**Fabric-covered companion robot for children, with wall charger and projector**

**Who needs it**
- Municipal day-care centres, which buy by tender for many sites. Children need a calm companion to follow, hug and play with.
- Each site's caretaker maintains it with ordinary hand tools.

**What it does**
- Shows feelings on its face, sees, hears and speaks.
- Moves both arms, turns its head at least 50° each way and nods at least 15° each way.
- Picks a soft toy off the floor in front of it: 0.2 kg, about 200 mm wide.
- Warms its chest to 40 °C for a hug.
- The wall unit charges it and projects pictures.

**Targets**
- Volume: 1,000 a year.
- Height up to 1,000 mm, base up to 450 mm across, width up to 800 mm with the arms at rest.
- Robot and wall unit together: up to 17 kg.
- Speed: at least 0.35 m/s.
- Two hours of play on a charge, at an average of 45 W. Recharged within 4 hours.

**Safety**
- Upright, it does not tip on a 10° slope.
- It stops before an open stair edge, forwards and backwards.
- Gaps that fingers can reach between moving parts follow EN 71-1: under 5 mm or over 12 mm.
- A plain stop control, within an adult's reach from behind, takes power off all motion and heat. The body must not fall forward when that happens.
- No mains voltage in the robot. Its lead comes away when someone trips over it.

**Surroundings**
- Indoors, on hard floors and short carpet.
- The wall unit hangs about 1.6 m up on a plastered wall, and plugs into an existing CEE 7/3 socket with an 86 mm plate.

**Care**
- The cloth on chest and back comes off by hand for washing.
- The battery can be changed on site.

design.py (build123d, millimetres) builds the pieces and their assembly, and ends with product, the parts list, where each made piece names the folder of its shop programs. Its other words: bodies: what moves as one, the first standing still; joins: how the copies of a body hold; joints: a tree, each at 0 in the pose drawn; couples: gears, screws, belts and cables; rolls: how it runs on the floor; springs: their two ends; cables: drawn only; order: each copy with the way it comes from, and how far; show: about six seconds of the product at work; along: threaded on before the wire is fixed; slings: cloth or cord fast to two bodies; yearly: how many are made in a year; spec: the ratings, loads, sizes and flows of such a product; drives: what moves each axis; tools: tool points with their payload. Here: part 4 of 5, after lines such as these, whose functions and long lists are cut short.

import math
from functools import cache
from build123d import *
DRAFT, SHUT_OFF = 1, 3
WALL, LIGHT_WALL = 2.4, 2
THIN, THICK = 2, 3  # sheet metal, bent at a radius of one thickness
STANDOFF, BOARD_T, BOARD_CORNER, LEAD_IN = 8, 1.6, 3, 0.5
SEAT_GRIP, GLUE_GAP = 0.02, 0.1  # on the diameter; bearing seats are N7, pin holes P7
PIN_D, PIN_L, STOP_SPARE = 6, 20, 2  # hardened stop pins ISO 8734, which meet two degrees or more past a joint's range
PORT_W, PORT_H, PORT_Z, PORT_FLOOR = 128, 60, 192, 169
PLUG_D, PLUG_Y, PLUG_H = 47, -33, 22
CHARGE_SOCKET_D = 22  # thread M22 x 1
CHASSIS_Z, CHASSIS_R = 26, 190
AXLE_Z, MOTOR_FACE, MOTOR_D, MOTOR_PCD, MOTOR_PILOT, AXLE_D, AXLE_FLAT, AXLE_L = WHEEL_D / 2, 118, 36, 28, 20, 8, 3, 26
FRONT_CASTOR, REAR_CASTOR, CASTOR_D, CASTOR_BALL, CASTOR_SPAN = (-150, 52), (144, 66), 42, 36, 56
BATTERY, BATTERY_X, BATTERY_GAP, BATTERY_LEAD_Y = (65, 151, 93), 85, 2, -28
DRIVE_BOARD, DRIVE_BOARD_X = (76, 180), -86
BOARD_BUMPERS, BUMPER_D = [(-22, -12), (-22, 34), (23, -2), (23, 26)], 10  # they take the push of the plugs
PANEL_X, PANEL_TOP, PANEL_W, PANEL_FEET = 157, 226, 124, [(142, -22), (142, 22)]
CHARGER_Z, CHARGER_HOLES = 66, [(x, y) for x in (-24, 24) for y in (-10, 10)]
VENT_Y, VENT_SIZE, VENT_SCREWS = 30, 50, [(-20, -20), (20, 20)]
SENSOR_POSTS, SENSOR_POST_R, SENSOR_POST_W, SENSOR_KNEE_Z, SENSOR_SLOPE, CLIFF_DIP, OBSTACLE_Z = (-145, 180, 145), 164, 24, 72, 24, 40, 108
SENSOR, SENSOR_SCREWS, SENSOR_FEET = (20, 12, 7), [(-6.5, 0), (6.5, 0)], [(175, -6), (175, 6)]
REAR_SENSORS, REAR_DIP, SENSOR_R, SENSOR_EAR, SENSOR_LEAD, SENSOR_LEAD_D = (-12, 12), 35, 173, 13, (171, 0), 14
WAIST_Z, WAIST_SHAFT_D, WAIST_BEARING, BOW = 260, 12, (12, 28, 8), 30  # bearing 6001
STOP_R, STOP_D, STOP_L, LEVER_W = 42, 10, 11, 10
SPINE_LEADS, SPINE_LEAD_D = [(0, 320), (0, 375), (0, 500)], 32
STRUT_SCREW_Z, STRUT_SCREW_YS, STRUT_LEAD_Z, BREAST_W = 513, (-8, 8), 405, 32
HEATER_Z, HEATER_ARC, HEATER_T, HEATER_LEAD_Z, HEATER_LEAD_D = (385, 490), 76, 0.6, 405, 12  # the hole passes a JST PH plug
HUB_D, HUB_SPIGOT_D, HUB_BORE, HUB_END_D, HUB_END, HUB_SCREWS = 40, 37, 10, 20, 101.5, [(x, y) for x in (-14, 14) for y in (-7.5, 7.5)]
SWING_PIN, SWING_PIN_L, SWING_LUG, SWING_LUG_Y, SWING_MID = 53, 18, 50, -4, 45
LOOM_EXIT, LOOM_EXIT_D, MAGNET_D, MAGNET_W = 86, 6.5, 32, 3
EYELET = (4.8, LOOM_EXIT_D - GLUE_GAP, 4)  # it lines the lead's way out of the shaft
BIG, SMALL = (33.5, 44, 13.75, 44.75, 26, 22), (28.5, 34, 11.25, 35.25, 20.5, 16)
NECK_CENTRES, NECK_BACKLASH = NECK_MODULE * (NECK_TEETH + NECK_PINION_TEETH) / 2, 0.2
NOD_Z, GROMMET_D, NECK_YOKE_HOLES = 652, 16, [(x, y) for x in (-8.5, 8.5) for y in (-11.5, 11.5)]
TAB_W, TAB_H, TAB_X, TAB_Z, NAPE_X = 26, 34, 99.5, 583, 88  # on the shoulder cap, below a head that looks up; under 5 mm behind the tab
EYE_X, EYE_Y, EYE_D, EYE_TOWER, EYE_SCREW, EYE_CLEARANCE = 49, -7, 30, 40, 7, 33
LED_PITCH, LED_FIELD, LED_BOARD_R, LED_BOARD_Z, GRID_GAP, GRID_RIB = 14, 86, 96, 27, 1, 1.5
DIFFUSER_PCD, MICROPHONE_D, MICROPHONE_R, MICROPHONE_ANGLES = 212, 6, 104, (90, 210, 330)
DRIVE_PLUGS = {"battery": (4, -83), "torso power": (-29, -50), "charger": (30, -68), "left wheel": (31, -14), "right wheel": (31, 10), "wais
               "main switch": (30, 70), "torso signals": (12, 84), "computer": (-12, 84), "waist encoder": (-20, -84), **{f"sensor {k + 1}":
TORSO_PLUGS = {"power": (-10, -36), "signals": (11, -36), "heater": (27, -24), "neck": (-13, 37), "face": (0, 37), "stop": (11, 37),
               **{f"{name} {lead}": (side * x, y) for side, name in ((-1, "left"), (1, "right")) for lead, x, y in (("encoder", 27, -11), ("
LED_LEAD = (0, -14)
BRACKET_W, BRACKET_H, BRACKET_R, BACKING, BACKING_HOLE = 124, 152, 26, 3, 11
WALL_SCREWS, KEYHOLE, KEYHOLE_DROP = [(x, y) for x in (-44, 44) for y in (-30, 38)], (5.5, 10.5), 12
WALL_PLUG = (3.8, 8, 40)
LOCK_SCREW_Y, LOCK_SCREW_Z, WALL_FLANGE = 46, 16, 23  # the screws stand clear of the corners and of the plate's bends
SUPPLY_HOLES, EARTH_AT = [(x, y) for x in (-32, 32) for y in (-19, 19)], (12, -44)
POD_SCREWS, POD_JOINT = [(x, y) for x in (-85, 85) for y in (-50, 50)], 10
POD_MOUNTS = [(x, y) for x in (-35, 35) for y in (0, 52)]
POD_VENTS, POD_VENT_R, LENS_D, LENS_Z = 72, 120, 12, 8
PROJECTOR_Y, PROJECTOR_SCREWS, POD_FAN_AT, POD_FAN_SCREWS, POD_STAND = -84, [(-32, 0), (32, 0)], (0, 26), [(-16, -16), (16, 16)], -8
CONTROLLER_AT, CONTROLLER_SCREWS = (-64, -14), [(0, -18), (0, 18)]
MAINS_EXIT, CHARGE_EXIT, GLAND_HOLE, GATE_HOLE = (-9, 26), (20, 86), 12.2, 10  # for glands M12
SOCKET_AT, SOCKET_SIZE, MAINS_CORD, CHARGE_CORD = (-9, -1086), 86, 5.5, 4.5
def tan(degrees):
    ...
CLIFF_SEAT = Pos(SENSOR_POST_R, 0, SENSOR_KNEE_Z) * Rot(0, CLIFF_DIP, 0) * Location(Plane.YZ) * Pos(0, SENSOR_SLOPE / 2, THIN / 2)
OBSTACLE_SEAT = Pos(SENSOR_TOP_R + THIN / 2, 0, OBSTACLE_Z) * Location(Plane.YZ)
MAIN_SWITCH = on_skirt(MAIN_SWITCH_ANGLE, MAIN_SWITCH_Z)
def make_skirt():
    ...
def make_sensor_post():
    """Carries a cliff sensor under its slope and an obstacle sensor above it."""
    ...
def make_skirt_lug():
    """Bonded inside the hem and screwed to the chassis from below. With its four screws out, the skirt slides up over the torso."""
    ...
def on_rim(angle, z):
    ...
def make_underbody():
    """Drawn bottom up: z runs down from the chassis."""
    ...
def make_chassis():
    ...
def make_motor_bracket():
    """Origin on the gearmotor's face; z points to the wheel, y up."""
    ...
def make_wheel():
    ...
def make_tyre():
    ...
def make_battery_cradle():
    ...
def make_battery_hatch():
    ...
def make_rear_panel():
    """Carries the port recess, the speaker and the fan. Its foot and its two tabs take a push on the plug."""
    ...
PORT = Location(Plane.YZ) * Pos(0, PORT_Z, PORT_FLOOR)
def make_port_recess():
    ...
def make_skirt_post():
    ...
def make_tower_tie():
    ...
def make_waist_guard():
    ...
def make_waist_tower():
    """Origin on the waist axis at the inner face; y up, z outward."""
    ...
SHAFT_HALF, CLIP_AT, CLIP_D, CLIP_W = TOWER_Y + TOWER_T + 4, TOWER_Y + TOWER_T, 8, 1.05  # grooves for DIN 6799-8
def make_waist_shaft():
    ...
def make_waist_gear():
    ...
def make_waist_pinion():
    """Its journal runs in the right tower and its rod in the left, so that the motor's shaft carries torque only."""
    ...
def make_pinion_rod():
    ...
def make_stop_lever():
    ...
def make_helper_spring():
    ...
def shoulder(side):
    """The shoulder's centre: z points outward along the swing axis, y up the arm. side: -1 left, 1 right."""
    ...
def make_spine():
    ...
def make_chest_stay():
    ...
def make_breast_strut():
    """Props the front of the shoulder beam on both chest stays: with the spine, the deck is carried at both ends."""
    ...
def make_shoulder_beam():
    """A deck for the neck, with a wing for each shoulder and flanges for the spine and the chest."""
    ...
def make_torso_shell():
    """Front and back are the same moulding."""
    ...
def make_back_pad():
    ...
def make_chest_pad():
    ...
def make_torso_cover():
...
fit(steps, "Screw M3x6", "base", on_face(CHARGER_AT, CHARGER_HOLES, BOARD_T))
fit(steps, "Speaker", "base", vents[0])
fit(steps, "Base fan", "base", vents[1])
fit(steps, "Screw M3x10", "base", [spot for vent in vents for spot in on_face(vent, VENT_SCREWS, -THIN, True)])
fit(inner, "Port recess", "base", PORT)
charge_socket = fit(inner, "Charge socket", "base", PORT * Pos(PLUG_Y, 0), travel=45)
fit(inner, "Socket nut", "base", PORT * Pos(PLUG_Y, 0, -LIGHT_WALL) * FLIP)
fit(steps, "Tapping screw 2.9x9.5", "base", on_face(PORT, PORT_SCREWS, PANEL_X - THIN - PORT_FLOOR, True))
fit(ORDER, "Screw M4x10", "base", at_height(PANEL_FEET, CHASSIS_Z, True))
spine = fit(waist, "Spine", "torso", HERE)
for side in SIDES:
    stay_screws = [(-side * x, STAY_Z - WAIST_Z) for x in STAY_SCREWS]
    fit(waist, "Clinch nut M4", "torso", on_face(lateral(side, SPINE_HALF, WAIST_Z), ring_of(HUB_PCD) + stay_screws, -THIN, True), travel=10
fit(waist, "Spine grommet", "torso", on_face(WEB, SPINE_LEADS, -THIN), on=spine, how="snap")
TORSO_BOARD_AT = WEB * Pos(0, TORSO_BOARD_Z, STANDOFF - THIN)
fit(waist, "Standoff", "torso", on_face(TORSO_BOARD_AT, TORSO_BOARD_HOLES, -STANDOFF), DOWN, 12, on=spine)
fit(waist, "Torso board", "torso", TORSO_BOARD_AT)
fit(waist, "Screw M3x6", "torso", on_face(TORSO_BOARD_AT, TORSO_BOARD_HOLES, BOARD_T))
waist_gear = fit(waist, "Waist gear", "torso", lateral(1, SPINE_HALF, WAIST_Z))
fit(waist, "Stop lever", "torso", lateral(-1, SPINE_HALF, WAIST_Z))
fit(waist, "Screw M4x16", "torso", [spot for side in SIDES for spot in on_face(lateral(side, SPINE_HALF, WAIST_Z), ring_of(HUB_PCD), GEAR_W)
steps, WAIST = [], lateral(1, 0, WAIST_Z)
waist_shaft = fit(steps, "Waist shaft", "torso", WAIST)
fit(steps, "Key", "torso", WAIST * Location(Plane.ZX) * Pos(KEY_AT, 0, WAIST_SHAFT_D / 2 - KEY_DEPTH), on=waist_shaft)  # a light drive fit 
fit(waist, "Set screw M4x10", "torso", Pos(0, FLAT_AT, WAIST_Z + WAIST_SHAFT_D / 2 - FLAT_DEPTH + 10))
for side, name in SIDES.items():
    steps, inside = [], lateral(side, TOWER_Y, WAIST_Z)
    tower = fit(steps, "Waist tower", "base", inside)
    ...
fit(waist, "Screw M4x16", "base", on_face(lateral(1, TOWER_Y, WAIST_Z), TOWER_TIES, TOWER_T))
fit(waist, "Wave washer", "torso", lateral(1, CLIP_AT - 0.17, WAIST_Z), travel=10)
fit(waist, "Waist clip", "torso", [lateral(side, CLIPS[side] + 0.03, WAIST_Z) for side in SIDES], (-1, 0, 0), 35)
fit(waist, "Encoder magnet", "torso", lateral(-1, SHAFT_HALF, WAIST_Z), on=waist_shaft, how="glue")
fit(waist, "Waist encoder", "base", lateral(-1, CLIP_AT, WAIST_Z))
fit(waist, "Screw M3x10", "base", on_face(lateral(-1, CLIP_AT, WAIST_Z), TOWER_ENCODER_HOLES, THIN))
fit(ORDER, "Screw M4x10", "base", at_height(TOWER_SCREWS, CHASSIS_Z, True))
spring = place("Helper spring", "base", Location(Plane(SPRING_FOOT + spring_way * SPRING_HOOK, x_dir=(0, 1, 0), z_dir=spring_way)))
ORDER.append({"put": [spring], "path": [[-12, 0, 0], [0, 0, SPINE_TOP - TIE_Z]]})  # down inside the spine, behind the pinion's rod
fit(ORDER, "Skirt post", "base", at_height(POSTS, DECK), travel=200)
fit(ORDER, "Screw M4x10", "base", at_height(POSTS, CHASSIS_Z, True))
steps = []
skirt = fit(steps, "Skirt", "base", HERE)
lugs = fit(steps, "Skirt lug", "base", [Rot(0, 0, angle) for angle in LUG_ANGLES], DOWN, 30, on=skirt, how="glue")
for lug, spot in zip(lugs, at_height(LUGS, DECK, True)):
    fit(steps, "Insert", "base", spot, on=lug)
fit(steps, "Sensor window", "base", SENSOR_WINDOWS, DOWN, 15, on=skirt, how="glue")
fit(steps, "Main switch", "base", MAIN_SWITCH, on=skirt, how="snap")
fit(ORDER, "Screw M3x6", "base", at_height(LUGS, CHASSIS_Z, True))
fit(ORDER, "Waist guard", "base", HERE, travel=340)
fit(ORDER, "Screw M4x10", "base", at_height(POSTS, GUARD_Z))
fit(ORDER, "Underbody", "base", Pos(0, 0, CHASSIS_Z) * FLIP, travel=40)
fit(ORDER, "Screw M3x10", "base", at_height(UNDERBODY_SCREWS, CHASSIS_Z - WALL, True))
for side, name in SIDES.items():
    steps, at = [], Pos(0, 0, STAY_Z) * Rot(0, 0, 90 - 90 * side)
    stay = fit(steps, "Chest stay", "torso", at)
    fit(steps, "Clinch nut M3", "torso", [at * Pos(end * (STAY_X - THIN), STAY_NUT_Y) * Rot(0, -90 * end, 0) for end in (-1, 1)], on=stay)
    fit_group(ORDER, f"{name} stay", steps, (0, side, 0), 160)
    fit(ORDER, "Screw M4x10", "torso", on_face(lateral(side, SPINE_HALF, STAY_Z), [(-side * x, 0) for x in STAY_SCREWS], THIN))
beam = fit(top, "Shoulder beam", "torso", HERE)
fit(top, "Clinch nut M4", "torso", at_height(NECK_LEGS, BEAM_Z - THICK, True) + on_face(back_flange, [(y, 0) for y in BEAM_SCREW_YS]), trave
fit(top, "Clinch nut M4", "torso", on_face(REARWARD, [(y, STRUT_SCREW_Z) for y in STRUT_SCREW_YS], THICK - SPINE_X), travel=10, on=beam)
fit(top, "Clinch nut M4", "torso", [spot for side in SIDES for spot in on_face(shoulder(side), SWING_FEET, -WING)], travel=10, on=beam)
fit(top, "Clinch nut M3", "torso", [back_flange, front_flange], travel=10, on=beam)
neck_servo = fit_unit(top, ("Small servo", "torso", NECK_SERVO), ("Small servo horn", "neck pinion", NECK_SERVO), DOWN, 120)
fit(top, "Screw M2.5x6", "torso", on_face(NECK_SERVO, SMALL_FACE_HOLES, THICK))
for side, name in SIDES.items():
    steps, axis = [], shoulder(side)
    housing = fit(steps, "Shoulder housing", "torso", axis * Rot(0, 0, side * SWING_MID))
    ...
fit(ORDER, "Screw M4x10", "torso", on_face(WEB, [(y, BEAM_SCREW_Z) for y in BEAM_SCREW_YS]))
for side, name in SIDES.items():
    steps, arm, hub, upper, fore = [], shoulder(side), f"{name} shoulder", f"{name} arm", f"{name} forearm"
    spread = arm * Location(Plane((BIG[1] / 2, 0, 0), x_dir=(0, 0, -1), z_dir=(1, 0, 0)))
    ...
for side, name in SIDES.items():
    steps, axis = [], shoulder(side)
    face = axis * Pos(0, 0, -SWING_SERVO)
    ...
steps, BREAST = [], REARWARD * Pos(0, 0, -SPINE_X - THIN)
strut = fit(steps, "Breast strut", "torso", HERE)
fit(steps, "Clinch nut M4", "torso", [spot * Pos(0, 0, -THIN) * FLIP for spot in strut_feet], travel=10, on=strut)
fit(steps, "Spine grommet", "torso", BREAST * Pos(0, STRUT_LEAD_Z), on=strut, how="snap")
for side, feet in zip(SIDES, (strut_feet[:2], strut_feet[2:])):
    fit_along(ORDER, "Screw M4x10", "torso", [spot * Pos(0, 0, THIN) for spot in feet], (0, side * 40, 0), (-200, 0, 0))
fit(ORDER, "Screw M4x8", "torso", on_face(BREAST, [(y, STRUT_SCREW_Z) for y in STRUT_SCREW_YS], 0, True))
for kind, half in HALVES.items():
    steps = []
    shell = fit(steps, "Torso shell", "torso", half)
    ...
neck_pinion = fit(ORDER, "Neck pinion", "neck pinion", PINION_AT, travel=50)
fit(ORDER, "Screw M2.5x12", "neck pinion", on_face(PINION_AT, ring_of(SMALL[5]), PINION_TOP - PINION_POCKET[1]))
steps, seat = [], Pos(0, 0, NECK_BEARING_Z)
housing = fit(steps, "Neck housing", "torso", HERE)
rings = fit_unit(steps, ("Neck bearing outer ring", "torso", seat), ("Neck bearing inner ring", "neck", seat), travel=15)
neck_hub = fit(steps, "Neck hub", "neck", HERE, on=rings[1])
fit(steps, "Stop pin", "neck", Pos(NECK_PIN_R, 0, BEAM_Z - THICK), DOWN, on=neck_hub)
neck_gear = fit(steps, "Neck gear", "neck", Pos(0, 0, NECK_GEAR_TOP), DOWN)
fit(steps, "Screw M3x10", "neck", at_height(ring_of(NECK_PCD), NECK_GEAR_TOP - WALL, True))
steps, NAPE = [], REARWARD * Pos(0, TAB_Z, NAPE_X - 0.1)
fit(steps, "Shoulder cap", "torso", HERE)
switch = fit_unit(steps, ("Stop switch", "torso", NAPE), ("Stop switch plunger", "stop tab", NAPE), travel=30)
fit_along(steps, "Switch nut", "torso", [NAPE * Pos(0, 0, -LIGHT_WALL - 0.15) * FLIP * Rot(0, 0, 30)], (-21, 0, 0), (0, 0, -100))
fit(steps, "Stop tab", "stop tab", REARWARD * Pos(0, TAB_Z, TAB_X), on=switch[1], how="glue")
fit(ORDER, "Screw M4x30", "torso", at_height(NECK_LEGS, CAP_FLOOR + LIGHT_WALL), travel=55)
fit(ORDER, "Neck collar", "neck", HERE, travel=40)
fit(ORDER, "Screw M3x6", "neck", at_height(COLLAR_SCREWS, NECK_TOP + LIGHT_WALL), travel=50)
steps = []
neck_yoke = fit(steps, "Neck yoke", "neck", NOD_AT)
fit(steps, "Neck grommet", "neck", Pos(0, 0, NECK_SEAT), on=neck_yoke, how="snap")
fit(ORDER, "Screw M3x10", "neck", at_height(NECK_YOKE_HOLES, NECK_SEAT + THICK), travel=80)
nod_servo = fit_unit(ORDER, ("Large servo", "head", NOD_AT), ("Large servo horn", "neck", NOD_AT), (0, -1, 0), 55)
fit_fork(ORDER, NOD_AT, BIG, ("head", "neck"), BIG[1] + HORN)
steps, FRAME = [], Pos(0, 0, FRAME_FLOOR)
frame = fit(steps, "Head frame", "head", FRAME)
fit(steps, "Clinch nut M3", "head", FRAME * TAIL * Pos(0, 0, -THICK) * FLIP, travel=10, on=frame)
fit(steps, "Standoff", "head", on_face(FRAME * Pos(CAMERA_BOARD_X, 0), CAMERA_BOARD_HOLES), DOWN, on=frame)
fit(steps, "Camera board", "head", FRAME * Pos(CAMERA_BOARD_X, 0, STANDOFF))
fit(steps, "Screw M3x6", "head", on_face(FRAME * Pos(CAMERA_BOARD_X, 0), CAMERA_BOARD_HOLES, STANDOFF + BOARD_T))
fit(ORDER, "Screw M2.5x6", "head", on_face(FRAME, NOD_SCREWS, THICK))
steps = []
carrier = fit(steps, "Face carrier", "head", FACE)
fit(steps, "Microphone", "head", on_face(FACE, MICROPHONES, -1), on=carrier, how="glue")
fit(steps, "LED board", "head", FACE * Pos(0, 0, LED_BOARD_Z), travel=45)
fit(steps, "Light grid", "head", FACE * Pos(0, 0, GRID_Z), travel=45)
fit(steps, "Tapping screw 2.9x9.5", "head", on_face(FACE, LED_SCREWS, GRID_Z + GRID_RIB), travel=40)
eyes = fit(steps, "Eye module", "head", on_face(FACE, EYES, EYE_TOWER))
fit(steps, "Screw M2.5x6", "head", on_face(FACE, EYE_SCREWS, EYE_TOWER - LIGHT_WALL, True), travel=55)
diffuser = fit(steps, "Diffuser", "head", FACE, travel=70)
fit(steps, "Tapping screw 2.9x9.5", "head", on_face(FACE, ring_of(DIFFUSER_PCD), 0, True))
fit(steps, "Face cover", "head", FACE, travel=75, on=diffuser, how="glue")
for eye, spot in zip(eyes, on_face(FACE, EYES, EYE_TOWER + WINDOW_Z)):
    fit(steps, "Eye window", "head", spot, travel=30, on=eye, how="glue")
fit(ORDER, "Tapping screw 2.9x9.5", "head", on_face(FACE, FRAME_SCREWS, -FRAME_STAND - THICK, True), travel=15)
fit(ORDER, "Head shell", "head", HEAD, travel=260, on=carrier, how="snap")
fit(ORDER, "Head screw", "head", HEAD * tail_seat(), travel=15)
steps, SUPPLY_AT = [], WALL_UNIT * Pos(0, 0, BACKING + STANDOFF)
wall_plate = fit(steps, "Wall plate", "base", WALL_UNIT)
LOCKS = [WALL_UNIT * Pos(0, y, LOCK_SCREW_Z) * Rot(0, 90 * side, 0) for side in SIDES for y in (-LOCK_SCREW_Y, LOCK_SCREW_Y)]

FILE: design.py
fit(steps, "Clinch nut M3", "base", [lock * Pos(0, 0, WALL_FLANGE_X - THIN) * FLIP for lock in LOCKS], on=wall_plate)
fit(steps, "Standoff", "base", on_face(WALL_UNIT, SUPPLY_HOLES + [EARTH_AT], BACKING), DOWN, on=wall_plate)
fit(steps, "Earth tag", "base", SUPPLY_AT * Pos(*EARTH_AT))
fit(steps, "Screw M3x6", "base", SUPPLY_AT * Pos(*EARTH_AT, 0.8))
fit(steps, "Power supply", "base", SUPPLY_AT)
fit(steps, "Screw M3x6", "base", on_face(SUPPLY_AT, SUPPLY_HOLES, BOARD_T))
fit(steps, "Wall backing", "base", WALL_UNIT, DOWN, on=wall_plate, how="glue")
unit, steps, POD_AT = steps, [], WALL_UNIT * POD
fit(steps, "Pod back", "base", POD_AT)
fit(steps, "Projector", "base", POD_AT * Pos(0, PROJECTOR_Y, POD_STAND), travel=40)
fit(steps, "Tapping screw 2.9x9.5", "base", on_face(POD_AT, POD_FIXINGS[:2], POD_STAND + THIN))
fit(steps, "Pod fan", "base", POD_AT * Pos(*POD_FAN_AT, POD_STAND))
fit(steps, "Tapping screw 2.9x16", "base", on_face(POD_AT, POD_FIXINGS[2:4], POD_STAND + 10))
fit(steps, "Pod controller", "base", POD_AT * Pos(*CONTROLLER_AT, POD_STAND))
fit(steps, "Tapping screw 2.9x9.5", "base", on_face(POD_AT, POD_FIXINGS[4:], POD_STAND + BOARD_T))
pod_front = fit(steps, "Pod front", "base", POD_AT, travel=40)
fit(steps, "Tapping screw 2.9x9.5", "base", on_face(POD_AT, POD_SCREWS, POD_JOINT - WALL, True), travel=45)
fit(steps, "Pod cover", "base", POD_AT, travel=40, on=pod_front, how="glue")
fit(steps, "Projector lens", "base", POD_AT * Pos(0, -LENS_SEAT, LENS_Z) * Rot(90, 0, 0), on=pod_front, how="glue")
bracket = fit(steps, "Wall bracket", "base", WALL_UNIT, DOWN, 60)
fit(steps, "Tapping screw 2.9x9.5", "base", on_face(POD_AT, POD_MOUNTS, -POD_DEPTH - WALL, True), travel=15)
CORD_EXITS = [WALL_UNIT * Pos(x, (z - BACKING) * tan(DRAFT) - BRACKET_H / 2, z) * Rot(-90, 0, 0) for x, z in (MAINS_EXIT, CHARGE_EXIT)]
for gland, spot in zip(("Cord bush", "Charge cord bush"), CORD_EXITS):
    fit_along(steps, gland, "base", [spot * Pos(0, 0, WALL + 0.15)], pointing(spot, UP, 12), pointing(WALL_UNIT, DOWN, 110))
    fit(steps, "Gland nut", "base", spot * Pos(0, 0, -0.15) * FLIP, travel=12)
fit_group(unit, "wall pod", steps, pointing(WALL_UNIT), 70)
fit(unit, "Screw M3x6", "base", [lock * Pos(0, 0, BRACKET_W / 2 - (LOCK_SCREW_Z - BACKING - 2) * tan(DRAFT)) for lock in LOCKS])
fit(ORDER, "Wall plug", "base", on_face(WALL_UNIT, WALL_SCREWS, -WALL_PLUG[2]), travel=50)
fit(ORDER, "Wall screw", "base", on_face(WALL_UNIT, WALL_SCREWS, BACKING + THIN), travel=50)
ORDER += [{"group": "wall unit", "steps": unit}, {"put": ["@wall unit"], "path": [[0, 0, KEYHOLE_DROP], pointing(WALL_UNIT, UP, 50)]}]
SOCKET = WALL_UNIT * Pos(*SOCKET_AT)
wall_socket = fit(ORDER, "Wall socket", "base", SOCKET)
fit(ORDER, "Mains plug", "base", SOCKET, on=wall_socket)  # the socket's contacts grip its pins
PLUG = PORT * Pos(PLUG_Y, 0, 2)
fit(ORDER, "Charge plug", "base", PLUG, travel=40, on=charge_socket, how="magnet")


# ======================================================================== Cables
def run(body, points, frame=HERE):
    return [(body, (frame * Pos(*point)).position) for point in points]


def socket(body, board, at, high, bend=9):
    """The first two points of a lead that stands in an upright socket."""
    return run(body, [(*at, BOARD_T + high), (*at, BOARD_T + high + bend / 2)], board)


def cable(d, finish, *runs):
    stations = [station for part in runs for station in part]
    through = []
    for k, (body, at) in enumerate(stations):
        before, after = stations[max(k - 1, 0)][1], stations[min(k + 1, len(stations) - 1)][1]
        way = sum(((b - a) / (b - a).length ** 2 for a, b in ((before, at), (at, after)) if (b - a).length), Vector()).normalized()
        through.append([body, [round(v, 1) for v in at], [round(v, 3) for v in way]])
    return {"d": d, "finish": finish, "through": through}


def from_drive_board(name, high=7):
    return socket("base", DRIVE_BOARD_AT, DRIVE_PLUGS[name], high)


def from_torso_board(name, high=6):
    return socket("torso", TORSO_BOARD_AT, TORSO_PLUGS[name], high, 5)


CORD, LOOM, POWER, SIGNAL, EARTH = "#cfcdc4 rubber", "black rubber", "red rubber", "grey rubber", "green rubber"
WALL_CABLES = [  # each lead between plate and bracket has a loop, for wiring the unit open
    cable(MAINS_CORD, CORD, run("base", [(-9, -22, 23.6), (-9, -21, 40), (-18, -6, 58), (-34, -14, 64), (-42, -32, 50), (-32, -34, 32), (-16, -35, 26), (-9.5, -44, 26), (-9, -53, 26), (-9, -66, 26), (-9, -82, 26), (-9, -198, 27), (-9, -333, 39), (-9, -464, 51),
                                  (-9, -573, 53), (-9, -714, 44), (-9, -857, 29), (-9, -960, 31)], WALL_UNIT),
          run("base", [(0, MAINS_PLUG_TOP, MAINS_CORD_Z)], SOCKET)),
    cable(CHARGE_CORD, CORD, run("base", [(22, -20, 23.6), (24, -16, 38), (34, 8, 48), (42, 14, 62), (38, -6, 74), (24, -32, 85), (20, -50, 86), (20, -64, 86), (20, -81, 86), (22, -220, 82), (24, -355, 74), (26, -453, 65), (28, -633, 48), (30, -828, 29),
                                  (30, -990, 19), (30, -1153, 18), (30, -1317, 23)], WALL_UNIT),
          run("base", [(61, 563, 185), (60, 548, 120), (66, 515, 92), (81, 462, 80), (101, 392, 90), (129, 303, 118), (155, 224, 155), (169, 179, 186), (177, 140, 192), (184, 79, 192)]), run("base", [(50, 0, PLUG_CORD_Z)], PLUG)),
    cable(4, LOOM, run("base", [(15, -20, 23.6), (14, -18, 38), (12, 8, 45), (0, 12, 52), (2, -16, 58)], WALL_UNIT),
          run("base", [(*POD_LEAD, -32), (*POD_LEAD, -15), (-4, -19, 0), (-18, -13, 8), (-40, -8, 9), (-50, -8, 6), (-51.5, -8, POD_STAND + 7.6)], POD_AT)),
    cable(3, LOOM, run("base", [(-51.5, -20, POD_STAND + 7.6), (-51, -22, 7), (-46, -36, 11), (-40, -60, 9), (-35, -72, 6), (-26, -74, 6)], POD_AT)),
    cable(2, SIGNAL, run("base", [(-51.5, -4.5, POD_STAND + 7.6), (-50, -2, 6), (-42, 10, 5), (-30, 19, -1), (-20, 20, -2)], POD_AT)),
    cable(2, EARTH, run("base", [(0, 10, 1.8), (0, 12, 2.5)], SUPPLY_AT * Pos(*EARTH_AT)), run("base", [(12, -28, 21), (8, -30, 45), (-2, -42, 62), (-8, -48, 48), (-6, -45, 33), (-7.5, -50, 27.5)], WALL_UNIT)),
]
BASE_CABLES = [
    cable(7, POWER, run("base", [(58.5, BATTERY_LEAD_Y, 84), (36, -28, 82), (8, -26, 112), (-22, -26, 132), (-58, -42, 128), (-79, -74, 98)]), from_drive_board("battery", 16)[::-1]),
    cable(3.5, POWER, from_drive_board("main switch", 10), run("base", [(-58, 76, 72), (-72, 100, 84), (-76, 122, 108), (-54, 132, 126)]), run("base", [(0, 0, -38), (0, 0, -22)], MAIN_SWITCH)),
    cable(3.5, POWER, run("base", [(PORT_FLOOR - 20, PLUG_Y, PORT_Z), (135, -33, 186), (128, -33, 165), (126, -30, 100), (128, -26, 72), (140.4, -24, CHARGER_Z)])),
    cable(3.5, POWER, from_drive_board("charger", 10), run("base", [(-56, -56, 75), (-45, -8, 120), (10, 13, 156), (95, 20, 172), (123, 20, 148), (126, 22, 100), (128, 24, 72), (140.4, 24, CHARGER_Z)])),
    cable(3.5, LOOM, from_drive_board("left wheel"), run("base", [(-48, -10, 58), (-34, -3, 58), (-16, 0, 52), (-4, -5, AXLE_Z), (0, -15, AXLE_Z)])),
    cable(3.5, LOOM, from_drive_board("right wheel"), run("base", [(-48, 8, 60), (-30, 2, 66), (-9, -1, 62), (4, 4, 56), (8, 15, 55)])),
    cable(3.5, POWER, from_drive_board("waist motor"), run("base", [(-55, 38, 64), (-53, 62, 82), (-38, 82, 80), (-14, 84, 75), (-1, 84, 81), (3, 84, 92.3)])),
    cable(2.5, SIGNAL, from_drive_board("waist encoder", 6), run("base", [(-101, -86, 90), (-60, -84, 190), (-24, -88, 248), (-8, -88, 258), (-2, -CLIP_AT - 12, WAIST_Z)])),
    cable(4, LOOM, from_drive_board("computer"), run("base", [(-92, 70, 85), (-50, 32, 135), (20, 26, 152), (70, 20, 160), (100, 12, 158), (108.5, 10, 138.6)])),
    *[cable(2, SIGNAL, run("base", [(108.5, side * 19, 138.6), (110, side * 22, 148), (120, side * 28, 152), (132, side * 33, 142), (140, side * 33, 133), (end, side * 33, 132)])) for side, end in ((-1, 145), (1, PANEL_X))],
]
for k, (angle, seat) in enumerate((angle, seat) for angle in SENSOR_POSTS for seat in (CLIFF_SEAT, OBSTACLE_SEAT)):
    (x, y), post = DRIVE_PLUGS[f"sensor {k + 2}"], Rot(0, 0, angle)
    BASE_CABLES.append(cable(2, SIGNAL, from_drive_board(f"sensor {k + 2}", 6), run("base", [(DRIVE_BOARD_X + x - 3, y, 66 + 12 * (k % 2))]),
                             run("base", [(19, 0, -22), (19, 0, -3), (16, 0, SENSOR[2] / 2), (SENSOR[0] / 2, 0, SENSOR[2] / 2)], post * seat)))
for side, angle, lead in zip(SIDES, REAR_SENSORS, ("sensor 1", "sensor 8")):
    BASE_CABLES.append(cable(2, SIGNAL, from_drive_board(lead, 6),
                             run("base", [(-110, side * 78, 70), (-62, side * 112, 72), (25, side * 112, 80), (120, side * 106, 74), (166, side * 58, 72), (171, side * 14, 48), (171, side * 2, 36), (171, side * 2, 27),
                                          (170, side * 8, 20.5), (169, side * 20, 20.3)]), run("base", [(0, -side * 5.5, -5)], on_rim(angle, CHASSIS_Z))))
TORSO_CABLES = [
    cable(6, POWER, from_drive_board("torso power", 11), run("base", [(-106, -44, 85), (-60, -18, 150), (-22, -14, 206), (10, -16, 238)]),
          run("torso", [(24, -12, 280), (44, -6, 312), (64, -5, 322), (92, -8, 340), (112, -10, 372), (104, -10, 398)]), from_torso_board("power", 11)[::-1]),
    cable(3.5, SIGNAL, from_drive_board("torso signals"), run("base", [(-72, 70, 85), (-48, 28, 155), (-20, 18, 206), (12, 16, 238)]),
          run("torso", [(26, 12, 278), (44, 6, 310), (64, 5, 322), (86, 7, 342), (97, 10, 380), (92, 11, 400)]), from_torso_board("signals")[::-1]),
    cable(3, POWER, from_torso_board("heater"), run("torso", [(92, 27, 408), (93, 24, 392), (82, 14, 379), (64, 6, 376), (0, 2, 392), (-66, 0, STRUT_LEAD_Z), (-100, 0, HEATER_LEAD_Z), (-138.5, 0, HEATER_LEAD_Z)])),
    cable(2.5, LOOM, from_torso_board("neck"), run("torso", [(88, -13, 479), (88, -11, 488), (79, -9, 498), (64, -7, 502), (20, -4, 512), (-8, 12, 532), (-18, 18, 540), (SMALL[0] / 2 - 2 - NECK_CENTRES, 19, 540)])),
    cable(2, SIGNAL, from_torso_board("stop"), run("torso", [(88, 11, 479), (88, 11.5, 488), (84, 13, 503), (76, 14.5, 525), (71, 15.5, 545), (68.5, 17, 557), (63, 17, 568), (57, 13, 577),
                                                             (55, 6.5, 582), (56.8, 2.3, TAB_Z), (61, 0.5, TAB_Z), (NAPE_X - 22, 0, TAB_Z)])),
]
for side, name in SIDES.items():
    axis, hub, upper, back = shoulder(side), f"{name} shoulder", f"{name} arm", -side
    TORSO_CABLES += [
        cable(2.5, LOOM, from_torso_board(f"{name} swing"), run("torso", [(88, side * 32, 440), (82, side * 46, 446), (58, side * 50, 460)]), run("torso", [(back * 34, -24, -132), (back * 14.8, -24, -134)], axis)),
        cable(2, SIGNAL, from_torso_board(f"{name} encoder"), run("torso", [(88, side * 33, 427), (83, side * 50, 430), (55, side * 69, 440)]), run("torso", [(back * 12 + 7, -56, -99), (13, -42, -98), (14, -32, -98)], axis)),
        cable(3.5, LOOM, from_torso_board(f"{name} arm", 10), run("torso", [(91, side * 33, 454), (84, side * 48, 455), (62, side * 62, 460)]),
              run("torso", [(back * 36, -60, -112), (back * 16, -72, -104), (side * 8, -68, -91), (side * 15, -52, -88), (side * 11, -36, -LOOM_EXIT)], axis),  # a loop for the swing
              run(hub, [(0, -15, -LOOM_EXIT), (0, -7, -LOOM_EXIT), (0, -0.5, -78), (0, 0, -60), (0, 0, -38), (-3.6, 1.5, -30.4), (-12.7, 0.3, -25.3), (-20.4, -6.5, -26.6)], axis),
              run(upper, [(-19.5, -18.3, -30.6), (-9.6, -25, -29.6), (-1, -23.5, -21.3), (0, -21, -14.8)], axis)),  # a loop for the spread
        cable(2.5, LOOM, run(upper, [(0, -23, -14.8), (2, -24, -20), (10, -27, -22), (22, -32, -19), (26, -35, -6), (25, -46, 4), (10, -60, 3), (2, -76, 2), (0, -122, 2), (0, -172, 0), (14, -194, 0), (26, -208, 0), (23, -220, 0), (12.3, -224, 0)], axis)),
    ]
HEAD_CABLES = [
    cable(2.5, LOOM, run("torso", [(SMALL[0] / 2 - 2 - NECK_CENTRES, 25, 540), (-17, 24, 540), (-5, 12, 545), (-2, 3, 560)]), run("neck", [(-2, 3, 585), (-2, 3, 613), (-9, 3, 624), (-28, 2, 637)]),
          run("head", [(-33, 0, 658), (-26, 0, 672), (2 - BIG[0] / 2, 0, 674)])),
    cable(3, POWER, from_torso_board("face"), run("torso", [(89, 0, 479), (90, 0, 490), (80, 0, 502), (64, 0, 507), (24, -2, 524), (6, -3, 544), (3, -2.5, 560)]), run("neck", [(3, -2.5, 585), (2.5, -2.2, 614), (11, -6, 625), (26, -15, 642)]),
          run("head", [(38, -31, 674), (38, -33, 708), (-6, -10, 738), (-60, 0, 745), (-84, 0, 746)]), run("head", [(*LED_LEAD, LED_BOARD_Z - 6)], FACE)),
    cable(3, SIGNAL, run("base", [(74, 42, 140), (73, 54, 146), (60, 56, 161), (38, 34, 190), (26, 26, 238)]), run("torso", [(28, 22, 290), (36, 10, 400), (26, -10, 480), (8, -12, 525), (-2, -5, 548), (-2.5, -2.5, 562)]),
          run("neck", [(-2.5, -2.5, 585), (-2.2, -2.2, 614), (-10, -7, 624), (-26, -17, 641)]),
          run("head", [(-34, -35, 676), (-38, -42, 709), (-42, -34, 727), (-44, -19, 725), (-44, -14, FRAME_FLOOR + STANDOFF + 6.6)])),
    *[cable(2.5, SIGNAL, run("head", [(x, y, EYE_TOWER), (x, y, 10), (x, y - 2, -8), (0.8 * x, y - 10, -28)], FACE), run("head", [(-62, -x / 8 * 1.2, 724), (-62, -x / 12, FRAME_FLOOR + STANDOFF + 6.6)])) for x, y in EYES],
    *[cable(1.5, SIGNAL, run("head", [(x, y, -1), (0.98 * x, 0.98 * y, -10), (0.8 * x, 0.8 * y + 4, -26)], FACE),
            run("head", [(-52 + k * 3, -x / 4, 733), (-49 + k * 5, -x / 18, 719), (-49 + k * 5, -x / 20, FRAME_FLOOR + STANDOFF + 3.6)])) for k, (x, y) in enumerate(MICROPHONES)],
]


def both(**angles):
    return {f"{name} {joint}": angle for joint, angle in angles.items() for name in SIDES.values()}


def made(folder, material, finish, **more):
    return {"folder": folder, "material": material, "finish": finish, **more}


def bought(name, grams, finish="black plastic", material="ABS", **more):
    return {"bought": name, "grams": grams, "finish": finish, "material": material, **more}


WHITE, KNIT, DARK, METAL, ZINC = "#e8e7e1 plastic", "#d9d9d5 fabric", "#35342f plastic", "aluminium", "zinc steel"
SHEET, BAR, STEEL = "aluminium 5052-H32", "aluminium 6061-T6", "steel DC01"
LARGE_SERVO = "bus servo XM540 class, 12 V, 272:1 gearbox, 10.6 N m stall, 12-bit magnetic encoder"
SMALL_SERVO = "bus servo XM430 class, 12 V, 353:1 gearbox, 4.1 N m stall, 12-bit magnetic encoder"
WHEEL_MOTOR = "DC motor 36 mm with gear head, 12 V 15 W, 51:1, 1.5 N m, Hall encoder, twin ball bearings, suppression capacitors"
WAIST_MOTOR = "DC motor with self-locking worm gear head, 12 V 25 W, 150:1, 6 N m rated and 8 N m at 4 A, suppression capacitors"
STOP_SWITCH = "latching stop push button switch 12 mm, normally closed, 24 V 1 A"
NECK_RINGS = "ball bearing 6809-2RS 45 x 58 x 7"
CASTOR, SPRUNG_CASTOR = "flanged ball castor, nylon ball 36 mm, 25 kg", "spring-loaded flanged ball castor, nylon ball 36 mm, 12 N preload, 1 N/mm, 10 mm travel"

PIECES = {
    "Chassis": made("chassis", STEEL, ZINC),
    "Motor bracket": made("motor_bracket", STEEL, ZINC),
    "Wheel": made("wheel", "PA6-GF30", "grey plastic"),
    "Tyre": made("tyre", "rubber NR", "black rubber"),
    "Battery cradle": made("battery_cradle", SHEET, METAL),
    "Battery hatch": made("battery_hatch", SHEET, METAL),
    "Rear panel": made("rear_panel", SHEET, METAL),
    "Sensor post": made("sensor_post", SHEET, METAL),
    "Port recess": made("port_recess", "PC", "#5a5850 plastic"),
    "Drive board": made("drive_board", "FR4", "green plastic"),
    "Skirt post": made("skirt_post", BAR, METAL),
    "Skirt": made("skirt", "PC-ABS", WHITE),
    "Skirt lug": made("skirt_lug", "PC-ABS", WHITE),
    "Underbody": made("underbody", "ABS", DARK),
    "Waist guard": made("waist_guard", "ABS", WHITE),
    "Waist tower": made("waist_tower", BAR, METAL),
    "Tower tie": made("tower_tie", BAR, METAL),
    "Waist shaft": made("waist_shaft", "steel C45", "steel"),
    "Waist gear": made("waist_gear", "aluminium 7075-T6", METAL),
    "Waist pinion": made("waist_pinion", "steel C45", "steel"),
    "Pinion rod": made("pinion_rod", BAR, METAL),
    "Stop lever": made("stop_lever", BAR, METAL),
    "Helper spring": made("helper_spring", "spring steel", "steel"),
    "Spine": made("spine", SHEET, METAL),
    "Chest stay": made("chest_stay", SHEET, METAL),
    "Breast strut": made("breast_strut", SHEET, METAL),
    "Shoulder beam": made("shoulder_beam", SHEET, METAL),
    "Torso board": made("torso_board", "FR4", "green plastic"),
    "Torso shell": made("torso_shell", "ABS", "light grey plastic"),
    "Back pad": made("back_pad", "foam", "#e6dfc4 foam"),
    "Chest pad": made("chest_pad", "foam", "#e6dfc4 foam"),
    "Torso cover": made("torso_cover", "fabric", KNIT),
    "Shoulder cap": made("shoulder_cap", "ABS", WHITE),
    "Shoulder housing": made("shoulder_housing", BAR, METAL),
    "Shoulder shaft": made("shoulder_shaft", BAR, METAL),
    "Slip clutch": made("slip_clutch", "steel C45", "steel"),
    "Swing cradle": made("swing_cradle", SHEET, METAL),
    "Shoulder cup": made("shoulder_cup", "ABS", DARK),
    "Shoulder yoke": made("shoulder_yoke", SHEET, METAL),
    "Idler bush": made("idler_bush", "acetal (POM)", "white plastic"),
    "Arm spar": made("arm_spar", BAR, METAL),
    "Outer arm shell": made("outer_arm_shell", "ABS", WHITE),
    "Inner arm shell": made("inner_arm_shell", "ABS", WHITE),
    "Elbow yoke": made("elbow_yoke", SHEET, METAL),
    "Elbow insert": made("elbow_insert", "rubber EPDM", "light grey rubber"),
    "Elbow cover": made("elbow_cover", "fabric", "#e0dfda fabric"),
    "Wrist plate": made("wrist_plate", "ABS", "light grey plastic"),
    "Hand core": made("hand_core", "ABS", "light grey plastic"),
    "Palm cover": made("palm_cover", "fabric", "#e4e3dd fabric"),
    "Neck housing": made("neck_housing", "PA6-GF30", "black plastic"),
    "Neck hub": made("neck_hub", BAR, METAL),
    "Neck gear": made("neck_gear", "PA6", "grey plastic"),
    "Neck pinion": made("neck_pinion", "acetal (POM)", "white plastic"),
    "Neck collar": made("neck_collar", "ABS", WHITE),
    "Stop tab": made("stop_tab", "TPU", "#e8500f plastic"),
    "Neck yoke": made("neck_yoke", SHEET, METAL),
    "Head frame": made("head_frame", SHEET, METAL),
    "Face carrier": made("face_carrier", "ABS", "light grey plastic"),
    "LED board": made("led_board", "FR4", "black plastic"),
    "Light grid": made("light_grid", "ABS", "white plastic"),
    "Diffuser": made("diffuser", "PC", "translucent white plastic"),
    "Face cover": made("face_cover", "fabric", KNIT),
    "Eye window": made("eye_window", "PC", "#17181b plastic"),  # smoke-tinted: dark to look at, but the cameras see through it
    "Head shell": made("head_shell", "ABS", WHITE),
    "Wall backing": made("wall_backing", "rubber EPDM", "#35342f rubber"),
    "Wall plate": made("wall_plate", SHEET, METAL),
    "Wall bracket": made("wall_bracket", "PC-ABS V0", WHITE),
    "Pod back": made("pod_back", "PC-ABS V0", WHITE),
    "Pod front": made("pod_front", "PC-ABS V0", "light grey plastic"),
    "Pod cover": made("pod_cover", "fabric", KNIT),
    "Wheel gearmotor": bought(WHEEL_MOTOR, 390, "steel", "steel", threads=MOTOR_THREADS),
    "Wheel gearmotor shaft": bought(WHEEL_MOTOR, 17, "steel", "steel", threads=AXLE_THREADS),
    "Waist gearmotor": bought(WAIST_MOTOR, 480, "steel", "steel", threads=WORM_THREADS),
    "Waist gearmotor shaft": bought(WAIST_MOTOR, 22, "steel", "steel"),
    "Large servo": bought(LARGE_SERVO, 155, threads=SERVO_THREADS[BIG]),
    "Large servo horn": bought(LARGE_SERVO, 10, METAL, "aluminium", threads=HORN_THREADS[BIG]),
    "Large servo spline": bought(LARGE_SERVO, 10, "steel", "steel"),
    "Small servo": bought(SMALL_SERVO, 76, threads=SERVO_THREADS[SMALL]),
    "Small servo horn": bought(SMALL_SERVO, 6, METAL, "aluminium", threads=HORN_THREADS[SMALL]),
    "Tolerance ring": bought("stainless tolerance ring BN 18 x 8, waves outward, slips at 6 N m", 0.6, "steel", "stainless steel"),
    "Magnet ring": bought("sintered NdFeB encoder magnet ring 32 x 20 x 3, N45, nickel-plated, two poles across its diameter", 11, "steel", "magnet NdFeB"),
    "Shoulder clip": bought("retaining ring DIN 471 25 x 1.2", 1.9, "blackened steel", "spring steel", flexible=True),
    "Wave washer": bought("wave washer 12.2 x 17 x 0.25, 2.2 high when free", 0.2, "steel", "spring steel", flexible=True),
    "Cover tape": bought("hook-and-loop tape 20 mm, self-adhesive hook side and sew-on loop side", 3, "light grey fabric", "fabric"),
    "Swing encoder": bought("off-axis magnetic absolute encoder head, 12 bit, 5 V", 4, threads=SWING_ENCODER_THREADS),
    "Waist encoder": bought("magnetic absolute encoder, 12 bit, 5 V, analogue output", 9),
    "Encoder magnet": {"bought": "MAGNET 6x3"},
    "Stop pin": bought("hardened dowel pin ISO 8734 6 m6 x 20", 4.4, "steel", "steel"),
    "Short stop pin": bought("hardened dowel pin ISO 8734 6 m6 x 18", 4, "steel", "steel"),
    "Stop sleeve": bought("rubber sleeve 10 x 6 x 11, Shore A 80", 0.7, "black rubber", "rubber"),
    "Main switch": bought("snap-in round rocker switch 20 mm, 12 V 10 A", 5, material="PA6"),
    "Earth tag": bought("serrated ring terminal M3", 0.6, "steel", "brass"),
    "Front castor": bought(CASTOR, 42, "grey plastic", "PA6"),
    "Front castor ball": bought(CASTOR, 28, "white plastic", "PA6"),
    "Sprung castor": bought(SPRUNG_CASTOR, 65, "grey plastic", "PA6"),
    "Sprung castor ball": bought(SPRUNG_CASTOR, 28, "white plastic", "PA6"),
    "Battery": bought("LiFePO4 battery 12.8 V 8 Ah, 20 A and 40 A for 10 s, with protection board, thermistor, 30 A fuse and XT60 lead", 1000, "dark blue plastic"),
    "Battery pad": bought("self-adhesive foam pad 120 x 36 x 3", 1, "black foam", "foam"),
    "Board bumper": bought("self-adhesive nylon board support 10 x 6", 0.5, "white plastic", "PA6"),
    "Computer": bought("single-board computer 85 x 56, 5 V 8 W, with heat sink, Wi-Fi, inertial sensor and audio amplifier", 75, "green plastic", "FR4"),
    "Charger": bought("LiFePO4 charger module 19 V to 14.6 V 3 A with reverse blocking diode and status output", 22, "green plastic", "FR4"),
    "Camera board": bought("dual camera and microphone USB interface module, 5 V 1.5 W", 12, "green plastic", "FR4"),
    "Eye module": bought("fisheye camera M12 with time-of-flight sensor, 5 V 0.6 W", 14, threads=EYE_THREADS),
    "Microphone": bought("electret microphone capsule 6 x 4", 0.4, METAL, "aluminium"),
    "Speaker": bought("speaker 50 mm, 4 ohm 3 W", 45, threads=VENT_THREADS),
    "Base fan": bought("fan 50 x 10, 5 V 0.8 W", 18, threads=VENT_THREADS),
    "Cliff sensor": bought("time-of-flight cliff sensor, I2C, 5 V 0.1 W", 2, threads=SENSOR_THREADS),
    "Rear cliff sensor": bought("time-of-flight cliff sensor in an angled holder, I2C, 5 V 0.1 W", 2),
    "Sensor window": bought("flanged infrared window 20 mm", 1.3, "clear", "acrylic"),
    "Obstacle sensor": bought("time-of-flight obstacle sensor, I2C, 5 V 0.1 W", 2, threads=SENSOR_THREADS),
    "Heater": bought("film heater 12 V 20 W with two thermistors in series, thermostat and thermal cut-out 43 C", 14, "#c8791e plastic", "PET"),
    "Stop switch": bought(STOP_SWITCH, 6, threads=[{"male": True, **SWITCH_THREAD, "from": (0, 0, 0), "to": (0, 0, -10)}]),
    "Switch nut": bought("panel nut M12 x 0.75", 1, "steel", "brass", threads=[{"male": False, **SWITCH_THREAD, "from": (0, 0, 0), "to": (0, 0, SWITCH_NUT_T)}]),
    "Stop switch plunger": bought(STOP_SWITCH, 1),
    "Charge socket": bought("charging socket 19 V 3 A with steel keeper ring", 15, "steel", "steel", threads=[{"male": True, **SOCKET_THREAD, "from": (0, 0, 0), "to": (0, 0, -20)}]),
    "Socket nut": bought("panel nut M22 x 1", 1.5, "white plastic", "PA6", threads=[{"male": False, **SOCKET_THREAD, "from": (0, 0, 0), "to": (0, 0, SOCKET_NUT_T)}]),
    "Charge plug": bought("breakaway plug 19 V 3 A with neodymium magnet and moulded lead, 10 N", 38, "#dad8ce plastic"),
    "Power supply": bought("class II power supply 230 V to 19 V 65 W, 76 x 51, fused", 125, "green plastic", "FR4"),
    "Projector": bought("LED projector engine 19 V 8 W with controller and heat sink", 95, "dark grey paint", "aluminium"),
    "Pod controller": bought("Wi-Fi media module 19 V 2 W with video output, and switched outputs for projector and fan", 10, "green plastic", "FR4"),
    "Projector lens": bought("projection lens 12 mm", 2, "#17181b plastic", "glass"),
    "Pod fan": bought("fan 40 x 10, 5 V 0.5 W", 13),
    **{piece: bought(f"cable gland M12 with strain relief, EN 62444 type B, closed on a {cord} mm cord", 4, WHITE, "PA6", threads=[{"male": True, **GLAND_THREAD, "from": (0, 0, 0), "to": (0, 0, -8)}])
       for piece, cord in (("Cord bush", MAINS_CORD), ("Charge cord bush", CHARGE_CORD))},

    "Gland nut": bought("gland lock nut M12 x 1.5", 1, WHITE, "PA6", threads=[{"male": False, **GLAND_THREAD, "from": (0, 0, 0), "to": (0, 0, GLAND_NUT_T)}]),
    "Chassis grommet": bought("open rubber grommet for a 14 mm hole", 0.5, "black rubber", "rubber"),
    "Spine grommet": bought("open rubber grommet for a 32 mm hole", 1.5, "black rubber", "rubber"),
    "Neck grommet": bought("open rubber grommet for a 16 mm hole", 0.7, "black rubber", "rubber"),
    "Loom bush": bought("split nylon cable bush 10 x 5 x 4", 0.3, "white plastic", "PA6"),
    "Loom eyelet": bought("split nylon cable bush 6.4 x 4.8 x 4", 0.1, "white plastic", "PA6"),
    "Wall plug": bought("nylon wall plug 8 x 40", 1.2, "grey plastic", "PA6"),
    "Wall socket": bought("wall socket CEE 7/3, 86 mm plate", 60, "#e3e3e6 plastic", "PC"),
    "Mains plug": bought("angled mains plug CEE 7/7 with moulded lead", 45, "#d3d0c4 plastic", "PVC"),
    "Neck bearing outer ring": bought(NECK_RINGS, 26, "steel", "steel"),
    "Neck bearing inner ring": bought(NECK_RINGS, 14, "steel", "steel"),
    **{f"{where} bearing {ring} ring": {"bought": size} for where, size in (("Waist", "BEARING 6001"), ("Pinion", "BEARING 6901"), ("Shoulder", "BEARING 6805")) for ring in ("outer", "inner")},
    **{f"Screw {size}": {"bought": f"ISO7380 {size}", "finish": ZINC} for size in ("M2.5x6", "M2.5x8", "M2.5x12", "M3x6", "M3x10", "M3x16", "M4x8", "M4x10", "M4x16", "M4x30")},
    **{f"Tapping screw {size}": {"bought": f"TAPPING {size}"} for size in ("2.9x9.5", "2.9x16")},
    "Set screw M4x10": {"bought": "ISO4026 M4x10"},
    **{f"Clinch nut {size}": {"bought": f"CLINCH {size}"} for size in ("M3", "M4")},
    "Head screw": {"bought": "ISO10642 M3x10", "finish": "#e8e7e1 paint"},
    "Wall screw": {"bought": "TAPPING 4.8x38"},
    "Insert": {"bought": "INSERT M3x6"},
    "Standoff": {"bought": "STANDOFF M3x8"},
    "Dowel": {"bought": "ISO2338 4x10"},
    "Waist clip": {"bought": "DIN6799 8"},
    "Key": bought("parallel key DIN 6885 A 4 x 4 x 10", 1.2, "steel", "steel"),
}

if __name__ == "__main__":
    assembly = Compound(children=[
        *[at * make_chassis() for at in PLACES["Chassis"]],  # Chassis
        *[at * make_motor_bracket() for at in PLACES["Motor bracket"]],  # Motor bracket
        *[at * make_wheel() for at in PLACES["Wheel"]],  # Wheel
        *[at * make_tyre() for at in PLACES["Tyre"]],  # Tyre
        *[at * make_battery_cradle() for at in PLACES["Battery cradle"]],  # Battery cradle
        *[at * make_battery_hatch() for at in PLACES["Battery hatch"]],  # Battery hatch
        *[at * make_rear_panel() for at in PLACES["Rear panel"]],  # Rear panel
        *[at * make_sensor_post() for at in PLACES["Sensor post"]],  # Sensor post
        *[at * make_port_recess() for at in PLACES["Port recess"]],  # Port recess
        *[at * make_drive_board() for at in PLACES["Drive board"]],  # Drive board
        *[at * make_skirt_post() for at in PLACES["Skirt post"]],  # Skirt post
        *[at * make_skirt() for at in PLACES["Skirt"]],  # Skirt
        *[at * make_skirt_lug() for at in PLACES["Skirt lug"]],  # Skirt lug
        *[at * make_underbody() for at in PLACES["Underbody"]],  # Underbody
        *[at * make_waist_guard() for at in PLACES["Waist guard"]],  # Waist guard
        *[at * make_waist_tower() for at in PLACES["Waist tower"]],  # Waist tower
        *[at * make_tower_tie() for at in PLACES["Tower tie"]],  # Tower tie
        *[at * make_waist_shaft() for at in PLACES["Waist shaft"]],  # Waist shaft
        *[at * make_waist_gear() for at in PLACES["Waist gear"]],  # Waist gear
        *[at * make_waist_pinion() for at in PLACES["Waist pinion"]],  # Waist pinion
        *[at * make_pinion_rod() for at in PLACES["Pinion rod"]],  # Pinion rod
        *[at * make_stop_lever() for at in PLACES["Stop lever"]],  # Stop lever
        *[at * make_helper_spring() for at in PLACES["Helper spring"]],  # Helper spring
        *[at * make_spine() for at in PLACES["Spine"]],  # Spine
        *[at * make_chest_stay() for at in PLACES["Chest stay"]],  # Chest stay
        *[at * make_breast_strut() for at in PLACES["Breast strut"]],  # Breast strut
        *[at * make_shoulder_beam() for at in PLACES["Shoulder beam"]],  # Shoulder beam
        *[at * make_torso_board() for at in PLACES["Torso board"]],  # Torso board
        *[at * make_torso_shell() for at in PLACES["Torso shell"]],  # Torso shell
        *[at * make_back_pad() for at in PLACES["Back pad"]],  # Back pad
        *[at * make_chest_pad() for at in PLACES["Chest pad"]],  # Chest pad
        *[at * make_torso_cover() for at in PLACES["Torso cover"]],  # Torso cover
        *[at * make_shoulder_cap() for at in PLACES["Shoulder cap"]],  # Shoulder cap
        *[at * make_shoulder_housing() for at in PLACES["Shoulder housing"]],  # Shoulder housing
        *[at * make_shoulder_shaft() for at in PLACES["Shoulder shaft"]],  # Shoulder shaft
        *[at * make_slip_clutch() for at in PLACES["Slip clutch"]],  # Slip clutch
        *[at * make_swing_cradle() for at in PLACES["Swing cradle"]],  # Swing cradle
        *[at * make_shoulder_cup() for at in PLACES["Shoulder cup"]],  # Shoulder cup
        *[at * make_shoulder_yoke() for at in PLACES["Shoulder yoke"]],  # Shoulder yoke
        *[at * make_idler_bush() for at in PLACES["Idler bush"]],  # Idler bush
        *[at * make_arm_spar() for at in PLACES["Arm spar"]],  # Arm spar
        *[at * make_outer_arm_shell() for at in PLACES["Outer arm shell"]],  # Outer arm shell
        *[at * make_inner_arm_shell() for at in PLACES["Inner arm shell"]],  # Inner arm shell
        *[at * make_elbow_yoke() for at in PLACES["Elbow yoke"]],  # Elbow yoke
        *[at * make_elbow_insert() for at in PLACES["Elbow insert"]],  # Elbow insert
        *[at * make_elbow_cover() for at in PLACES["Elbow cover"]],  # Elbow cover
        *[at * make_wrist_plate() for at in PLACES["Wrist plate"]],  # Wrist plate
        *[at * make_hand_core() for at in PLACES["Hand core"]],  # Hand core
        *[at * make_palm_cover() for at in PLACES["Palm cover"]],  # Palm cover
        *[at * make_neck_housing() for at in PLACES["Neck housing"]],  # Neck housing
        *[at * make_neck_hub() for at in PLACES["Neck hub"]],  # Neck hub
        *[at * make_neck_gear() for at in PLACES["Neck gear"]],  # Neck gear
        *[at * make_neck_pinion() for at in PLACES["Neck pinion"]],  # Neck pinion
        *[at * make_neck_collar() for at in PLACES["Neck collar"]],  # Neck collar
        *[at * make_stop_tab() for at in PLACES["Stop tab"]],  # Stop tab
        *[at * make_neck_yoke() for at in PLACES["Neck yoke"]],  # Neck yoke
        *[at * make_head_frame() for at in PLACES["Head frame"]],  # Head frame
        *[at * make_face_carrier() for at in PLACES["Face carrier"]],  # Face carrier
        *[at * make_led_board() for at in PLACES["LED board"]],  # LED board
        *[at * make_light_grid() for at in PLACES["Light grid"]],  # Light grid
        *[at * make_diffuser() for at in PLACES["Diffuser"]],  # Diffuser
        *[at * make_face_cover() for at in PLACES["Face cover"]],  # Face cover
        *[at * make_eye_window() for at in PLACES["Eye window"]],  # Eye window
        *[at * make_head_shell() for at in PLACES["Head shell"]],  # Head shell
        *[at * make_wall_backing() for at in PLACES["Wall backing"]],  # Wall backing
        *[at * make_wall_plate() for at in PLACES["Wall plate"]],  # Wall plate
        *[at * make_wall_bracket() for at in PLACES["Wall bracket"]],  # Wall bracket
        *[at * make_pod_back() for at in PLACES["Pod back"]],  # Pod back
        *[at * make_pod_front() for at in PLACES["Pod front"]],  # Pod front
        *[at * make_pod_cover() for at in PLACES["Pod cover"]],  # Pod cover
        *[at * make_wheel_motor() for at in PLACES["Wheel gearmotor"]],  # Wheel gearmotor
        *[at * make_wheel_shaft() for at in PLACES["Wheel gearmotor shaft"]],  # Wheel gearmotor shaft
        *[at * make_worm_motor() for at in PLACES["Waist gearmotor"]],  # Waist gearmotor
        *[at * make_worm_shaft() for at in PLACES["Waist gearmotor shaft"]],  # Waist gearmotor shaft
        *[at * make_servo(BIG) for at in PLACES["Large servo"]],  # Large servo
        *[at * make_horn(BIG) for at in PLACES["Large servo horn"]],  # Large servo horn
        *[at * make_spline() for at in PLACES["Large servo spline"]],  # Large servo spline
        *[at * make_servo(SMALL) for at in PLACES["Small servo"]],  # Small servo
        *[at * make_horn(SMALL) for at in PLACES["Small servo horn"]],  # Small servo horn
        *[at * make_tolerance_ring() for at in PLACES["Tolerance ring"]],  # Tolerance ring
        *[at * make_ring(HUB_END_D, MAGNET_D, MAGNET_W) for at in PLACES["Magnet ring"]],  # Magnet ring
        *[at * make_circlip() for at in PLACES["Shoulder clip"]],  # Shoulder clip
        *[at * make_wave_washer() for at in PLACES["Wave washer"]],  # Wave washer
        *[at * make_cover_tape() for at in PLACES["Cover tape"]],  # Cover tape
        *[at * make_swing_encoder() for at in PLACES["Swing encoder"]],  # Swing encoder
        *[at * make_waist_encoder() for at in PLACES["Waist encoder"]],  # Waist encoder
        *[at * make_pin(6, 3, 0.2) for at in PLACES["Encoder magnet"]],  # Encoder magnet
        *[at * make_pin(PIN_D, PIN_L) for at in PLACES["Stop pin"]],  # Stop pin
        *[at * make_pin(PIN_D, SWING_PIN_L) for at in PLACES["Short stop pin"]],  # Short stop pin
        *[at * make_ring(PIN_D, STOP_D, STOP_L) for at in PLACES["Stop sleeve"]],  # Stop sleeve
        *[at * make_main_switch() for at in PLACES["Main switch"]],  # Main switch
        *[at * make_earth_tag() for at in PLACES["Earth tag"]],  # Earth tag
        *[at * make_castor(CASTOR_BALL / 2 + 4) for at in PLACES["Front castor"]],  # Front castor
        *[at * make_castor_ball() for at in PLACES["Front castor ball"]],  # Front castor ball
        *[at * make_castor(CASTOR_BALL / 2 + 24) for at in PLACES["Sprung castor"]],  # Sprung castor
        *[at * make_castor_ball() for at in PLACES["Sprung castor ball"]],  # Sprung castor ball
        *[at * make_battery() for at in PLACES["Battery"]],  # Battery
        *[at * make_battery_pad() for at in PLACES["Battery pad"]],  # Battery pad
        *[at * make_pin(BUMPER_D, STANDOFF - THIN) for at in PLACES["Board bumper"]],  # Board bumper
        *[at * make_computer() for at in PLACES["Computer"]],  # Computer
        *[at * make_charger() for at in PLACES["Charger"]],  # Charger
        *[at * make_camera_board() for at in PLACES["Camera board"]],  # Camera board
        *[at * make_eye_module() for at in PLACES["Eye module"]],  # Eye module
        *[at * make_pin(MICROPHONE_D, 4) for at in PLACES["Microphone"]],  # Microphone
        *[at * make_speaker() for at in PLACES["Speaker"]],  # Speaker
        *[at * make_fan(VENT_SIZE, True) for at in PLACES["Base fan"]],  # Base fan
        *[at * make_range_sensor() for at in PLACES["Cliff sensor"]],  # Cliff sensor
        *[at * make_rear_sensor() for at in PLACES["Rear cliff sensor"]],  # Rear cliff sensor
        *[at * make_sensor_window() for at in PLACES["Sensor window"]],  # Sensor window
        *[at * make_range_sensor() for at in PLACES["Obstacle sensor"]],  # Obstacle sensor
        *[at * make_heater() for at in PLACES["Heater"]],  # Heater
        *[at * make_stop_switch() for at in PLACES["Stop switch"]],  # Stop switch
        *[at * make_stop_plunger() for at in PLACES["Stop switch plunger"]],  # Stop switch plunger
        *[at * make_charge_socket() for at in PLACES["Charge socket"]],  # Charge socket
        *[at * make_panel_nut(CHARGE_SOCKET_D, 27, SOCKET_NUT_T) for at in PLACES["Socket nut"]],  # Socket nut
        *[at * make_panel_nut(SWITCH_D, 14, SWITCH_NUT_T) for at in PLACES["Switch nut"]],  # Switch nut
        *[at * make_charge_plug() for at in PLACES["Charge plug"]],  # Charge plug
        *[at * make_supply() for at in PLACES["Power supply"]],  # Power supply
        *[at * make_projector() for at in PLACES["Projector"]],  # Projector
        *[at * make_controller() for at in PLACES["Pod controller"]],  # Pod controller
        *[at * make_pin(LENS_D - GLUE_GAP, 10, 1) for at in PLACES["Projector lens"]],  # Projector lens
        *[at * make_fan(40, False) for at in PLACES["Pod fan"]],  # Pod fan
        *[at * make_gland(MAINS_CORD) for at in PLACES["Cord bush"]],  # Cord bush
        *[at * make_gland(CHARGE_CORD) for at in PLACES["Charge cord bush"]],  # Charge cord bush
        *[at * make_panel_nut(GLAND_THREAD["d"], 15, GLAND_NUT_T) for at in PLACES["Gland nut"]],  # Gland nut
        *[at * make_grommet(SENSOR_LEAD_D, THIN) for at in PLACES["Chassis grommet"]],  # Chassis grommet
        *[at * make_grommet(SPINE_LEAD_D, THIN) for at in PLACES["Spine grommet"]],  # Spine grommet
        *[at * make_grommet(GROMMET_D, THICK) for at in PLACES["Neck grommet"]],  # Neck grommet
        *[at * make_ring(5, HUB_BORE - GLUE_GAP, 4) for at in PLACES["Loom bush"]],  # Loom bush
        *[at * make_ring(*EYELET) for at in PLACES["Loom eyelet"]],  # Loom eyelet
        *[at * make_ring(*WALL_PLUG) for at in PLACES["Wall plug"]],  # Wall plug
        *[at * make_wall_socket() for at in PLACES["Wall socket"]],  # Wall socket
        *[at * make_mains_plug() for at in PLACES["Mains plug"]],  # Mains plug
        *[at * make_ring(17.6, 28, 8) for at in PLACES["Waist bearing outer ring"]],  # Waist bearing outer ring
        *[at * make_ring(12, 17.1, 8) for at in PLACES["Waist bearing inner ring"]],  # Waist bearing inner ring
        *[at * make_ring(16.3, 24, 6) for at in PLACES["Pinion bearing outer ring"]],  # Pinion bearing outer ring
        *[at * make_ring(12, 15.8, 6) for at in PLACES["Pinion bearing inner ring"]],  # Pinion bearing inner ring
        *[at * make_ring(29.3, 37, 7) for at in PLACES["Shoulder bearing outer ring"]],  # Shoulder bearing outer ring
        *[at * make_ring(25, 28.8, 7) for at in PLACES["Shoulder bearing inner ring"]],  # Shoulder bearing inner ring
        *[at * make_ring(49.7, 58, 7) for at in PLACES["Neck bearing outer ring"]],  # Neck bearing outer ring
        *[at * make_ring(45, 49.2, 7) for at in PLACES["Neck bearing inner ring"]],  # Neck bearing inner ring
        *[at * make_screw(2.5, 6) for at in PLACES["Screw M2.5x6"]],  # Screw M2.5x6
        *[at * make_screw(2.5, 8) for at in PLACES["Screw M2.5x8"]],  # Screw M2.5x8
        *[at * make_screw(2.5, 12) for at in PLACES["Screw M2.5x12"]],  # Screw M2.5x12
        *[at * make_screw(3, 6) for at in PLACES["Screw M3x6"]],  # Screw M3x6
        *[at * make_screw(3, 10) for at in PLACES["Screw M3x10"]],  # Screw M3x10
        *[at * make_screw(3, 16) for at in PLACES["Screw M3x16"]],  # Screw M3x16
        *[at * make_screw(4, 8) for at in PLACES["Screw M4x8"]],  # Screw M4x8
        *[at * make_screw(4, 10) for at in PLACES["Screw M4x10"]],  # Screw M4x10
        *[at * make_screw(4, 16) for at in PLACES["Screw M4x16"]],  # Screw M4x16
        *[at * make_screw(4, 30) for at in PLACES["Screw M4x30"]],  # Screw M4x30
